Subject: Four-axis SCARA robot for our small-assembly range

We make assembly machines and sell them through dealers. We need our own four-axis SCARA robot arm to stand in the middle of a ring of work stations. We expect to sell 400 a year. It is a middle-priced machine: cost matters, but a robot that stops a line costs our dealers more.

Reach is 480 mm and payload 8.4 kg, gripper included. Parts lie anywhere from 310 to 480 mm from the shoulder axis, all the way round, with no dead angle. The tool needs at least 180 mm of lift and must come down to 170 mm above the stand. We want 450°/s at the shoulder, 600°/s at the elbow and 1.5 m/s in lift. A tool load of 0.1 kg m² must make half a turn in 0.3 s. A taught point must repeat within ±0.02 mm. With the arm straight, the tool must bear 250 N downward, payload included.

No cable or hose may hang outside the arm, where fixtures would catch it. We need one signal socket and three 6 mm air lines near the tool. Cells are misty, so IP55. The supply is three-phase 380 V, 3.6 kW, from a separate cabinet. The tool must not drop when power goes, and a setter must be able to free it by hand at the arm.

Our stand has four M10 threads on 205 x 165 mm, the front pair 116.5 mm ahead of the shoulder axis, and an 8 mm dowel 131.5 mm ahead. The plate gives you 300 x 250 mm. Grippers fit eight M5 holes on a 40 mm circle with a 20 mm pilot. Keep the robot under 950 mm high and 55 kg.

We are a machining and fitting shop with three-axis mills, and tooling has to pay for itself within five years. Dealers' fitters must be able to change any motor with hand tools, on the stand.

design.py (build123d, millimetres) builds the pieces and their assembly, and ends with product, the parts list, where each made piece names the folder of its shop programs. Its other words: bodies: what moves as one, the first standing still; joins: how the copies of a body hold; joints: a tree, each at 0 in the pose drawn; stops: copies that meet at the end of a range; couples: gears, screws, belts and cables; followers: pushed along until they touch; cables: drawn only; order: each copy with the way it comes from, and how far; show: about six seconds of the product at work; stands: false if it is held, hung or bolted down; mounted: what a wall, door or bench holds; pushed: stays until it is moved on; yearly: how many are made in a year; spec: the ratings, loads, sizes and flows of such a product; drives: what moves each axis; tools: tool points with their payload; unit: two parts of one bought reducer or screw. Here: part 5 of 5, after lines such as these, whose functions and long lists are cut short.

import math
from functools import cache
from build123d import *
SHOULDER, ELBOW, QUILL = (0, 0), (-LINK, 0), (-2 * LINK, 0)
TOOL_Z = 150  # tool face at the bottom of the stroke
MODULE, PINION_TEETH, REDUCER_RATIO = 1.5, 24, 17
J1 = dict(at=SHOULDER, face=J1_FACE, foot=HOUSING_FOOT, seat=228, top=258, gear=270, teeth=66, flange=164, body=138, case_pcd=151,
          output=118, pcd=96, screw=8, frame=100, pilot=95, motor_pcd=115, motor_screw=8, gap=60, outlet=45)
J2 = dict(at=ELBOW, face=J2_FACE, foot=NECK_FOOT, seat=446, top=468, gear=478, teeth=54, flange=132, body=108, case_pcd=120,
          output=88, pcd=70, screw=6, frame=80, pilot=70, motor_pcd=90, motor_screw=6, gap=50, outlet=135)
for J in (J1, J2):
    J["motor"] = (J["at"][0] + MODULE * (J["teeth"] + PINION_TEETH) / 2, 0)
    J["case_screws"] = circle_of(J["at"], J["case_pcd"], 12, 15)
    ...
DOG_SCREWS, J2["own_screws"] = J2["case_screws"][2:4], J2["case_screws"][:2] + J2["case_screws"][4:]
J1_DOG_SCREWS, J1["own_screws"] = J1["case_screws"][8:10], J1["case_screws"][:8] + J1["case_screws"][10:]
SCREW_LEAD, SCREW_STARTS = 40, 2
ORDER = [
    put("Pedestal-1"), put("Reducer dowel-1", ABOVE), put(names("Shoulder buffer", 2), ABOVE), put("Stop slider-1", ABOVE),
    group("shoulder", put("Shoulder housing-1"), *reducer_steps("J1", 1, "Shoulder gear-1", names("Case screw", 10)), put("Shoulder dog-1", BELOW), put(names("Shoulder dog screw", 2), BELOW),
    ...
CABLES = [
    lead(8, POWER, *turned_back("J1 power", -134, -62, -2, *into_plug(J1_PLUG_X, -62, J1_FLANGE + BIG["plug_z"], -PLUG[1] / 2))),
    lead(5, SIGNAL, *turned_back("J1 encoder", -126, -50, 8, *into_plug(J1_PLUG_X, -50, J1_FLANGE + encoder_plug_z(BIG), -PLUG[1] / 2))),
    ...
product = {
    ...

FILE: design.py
    "couples": [
        {"follows": "J1 input", "drive": "J1", "ratio": REDUCER_RATIO, "between": ["J1 reducer input-1", "J1 reducer output-1"], "unit": True},
        {"follows": "J1 rotor", "drive": "J1 input", "ratio": -J1["teeth"] / PINION_TEETH, "between": ["Pinion-1", "Shoulder gear-1"]},
        {"follows": "J2 input", "drive": "J2", "ratio": REDUCER_RATIO, "between": ["J2 reducer input-1", "J2 reducer output-1"], "unit": True},
        {"follows": "J2 rotor", "drive": "J2 input", "ratio": -J2["teeth"] / PINION_TEETH, "between": ["Pinion-2", "Elbow gear-1"]},
        # The screw nut also turns one to one with J4, to keep the height
        {"follows": "screw nut", "drive": "J3", "ratio": -360 / SCREW_LEAD, "between": ["Screw nut-1", "Quill-1"], "unit": True},
        {"follows": "J3 rotor", "drive": "screw nut", "between": ["Lift motor pulley-1", "Screw pulley-1"], "belt": "Lift belt-1"},
        {"follows": "counter shaft", "drive": "J4", "between": ["Nose pulley-1", "Spline pulley-1"], "belt": "Nose belt-1"},
        {"follows": "J4 rotor", "drive": "counter shaft", "between": ["Roll motor pulley-1", "Counter pulley-1"], "belt": "Roll belt-1"},
    ],
    "drives": [  # motor torque x ratio x efficiency: 46.75 and 38.25 at 0.8; 2 to 1 on a lead of 40 at 0.88; 11 at 0.94. The drivers limit the peaks to what reducers and belts bear.
        {"joint": "J1", "by": ["J1 motor stator-1", "J1 motor rotor-1"], "rated": 210, "peak": 500, "speed": 550},
        {"joint": "J2", "by": ["J2 motor stator-1", "J2 motor rotor-1"], "rated": 95, "peak": 200, "speed": 720},
        {"joint": "J3", "by": ["J3 motor stator-1", "J3 motor rotor-1"], "rated": 350, "peak": 1000, "speed": 2000, "brake": True, "with": "J4"},
        {"joint": "J4", "by": ["J4 motor stator-1", "J4 motor rotor-1"], "rated": 13, "peak": 30, "speed": 2500, "brake": True},
    ],
    "tools": [{"on": "Tool flange-1", "at": [*QUILL, TOOL_Z], "payload_kg": 8.4}],
    "cables": CABLES,
    "order": ORDER,
    "show": [
        {"move": {"J3": 180}, "seconds": 0.5}, {"move": {"J1": 60, "J2": 70, "J4": -130}, "seconds": 0.9}, {"move": {"J3": 10}, "seconds": 0.4}, {"move": {"J3": 190}, "seconds": 0.4},
        {"move": {"J1": -70, "J2": -85, "J4": 245}, "seconds": 1.4}, {"move": {"J3": 10}, "seconds": 0.4}, {"move": {"J3": 180}, "seconds": 0.4},
        {"move": {"J1": 0, "J2": 0, "J4": 0}, "seconds": 1.0}, {"move": {"J3": 0}, "seconds": 0.5},
    ],
    "stands": False,
    "mounted": ["Pedestal-1"],
    "spec": {"size": [705, 226, 849], "grams": 47000, "volts": 380, "watts": 3600, "ip": 55, "mates": [["Tool flange-1", "PCD 40"]],
             "loads": [{"on": "Tool flange-1", "newtons": 250, "way": [0, 0, -1]}]},
}
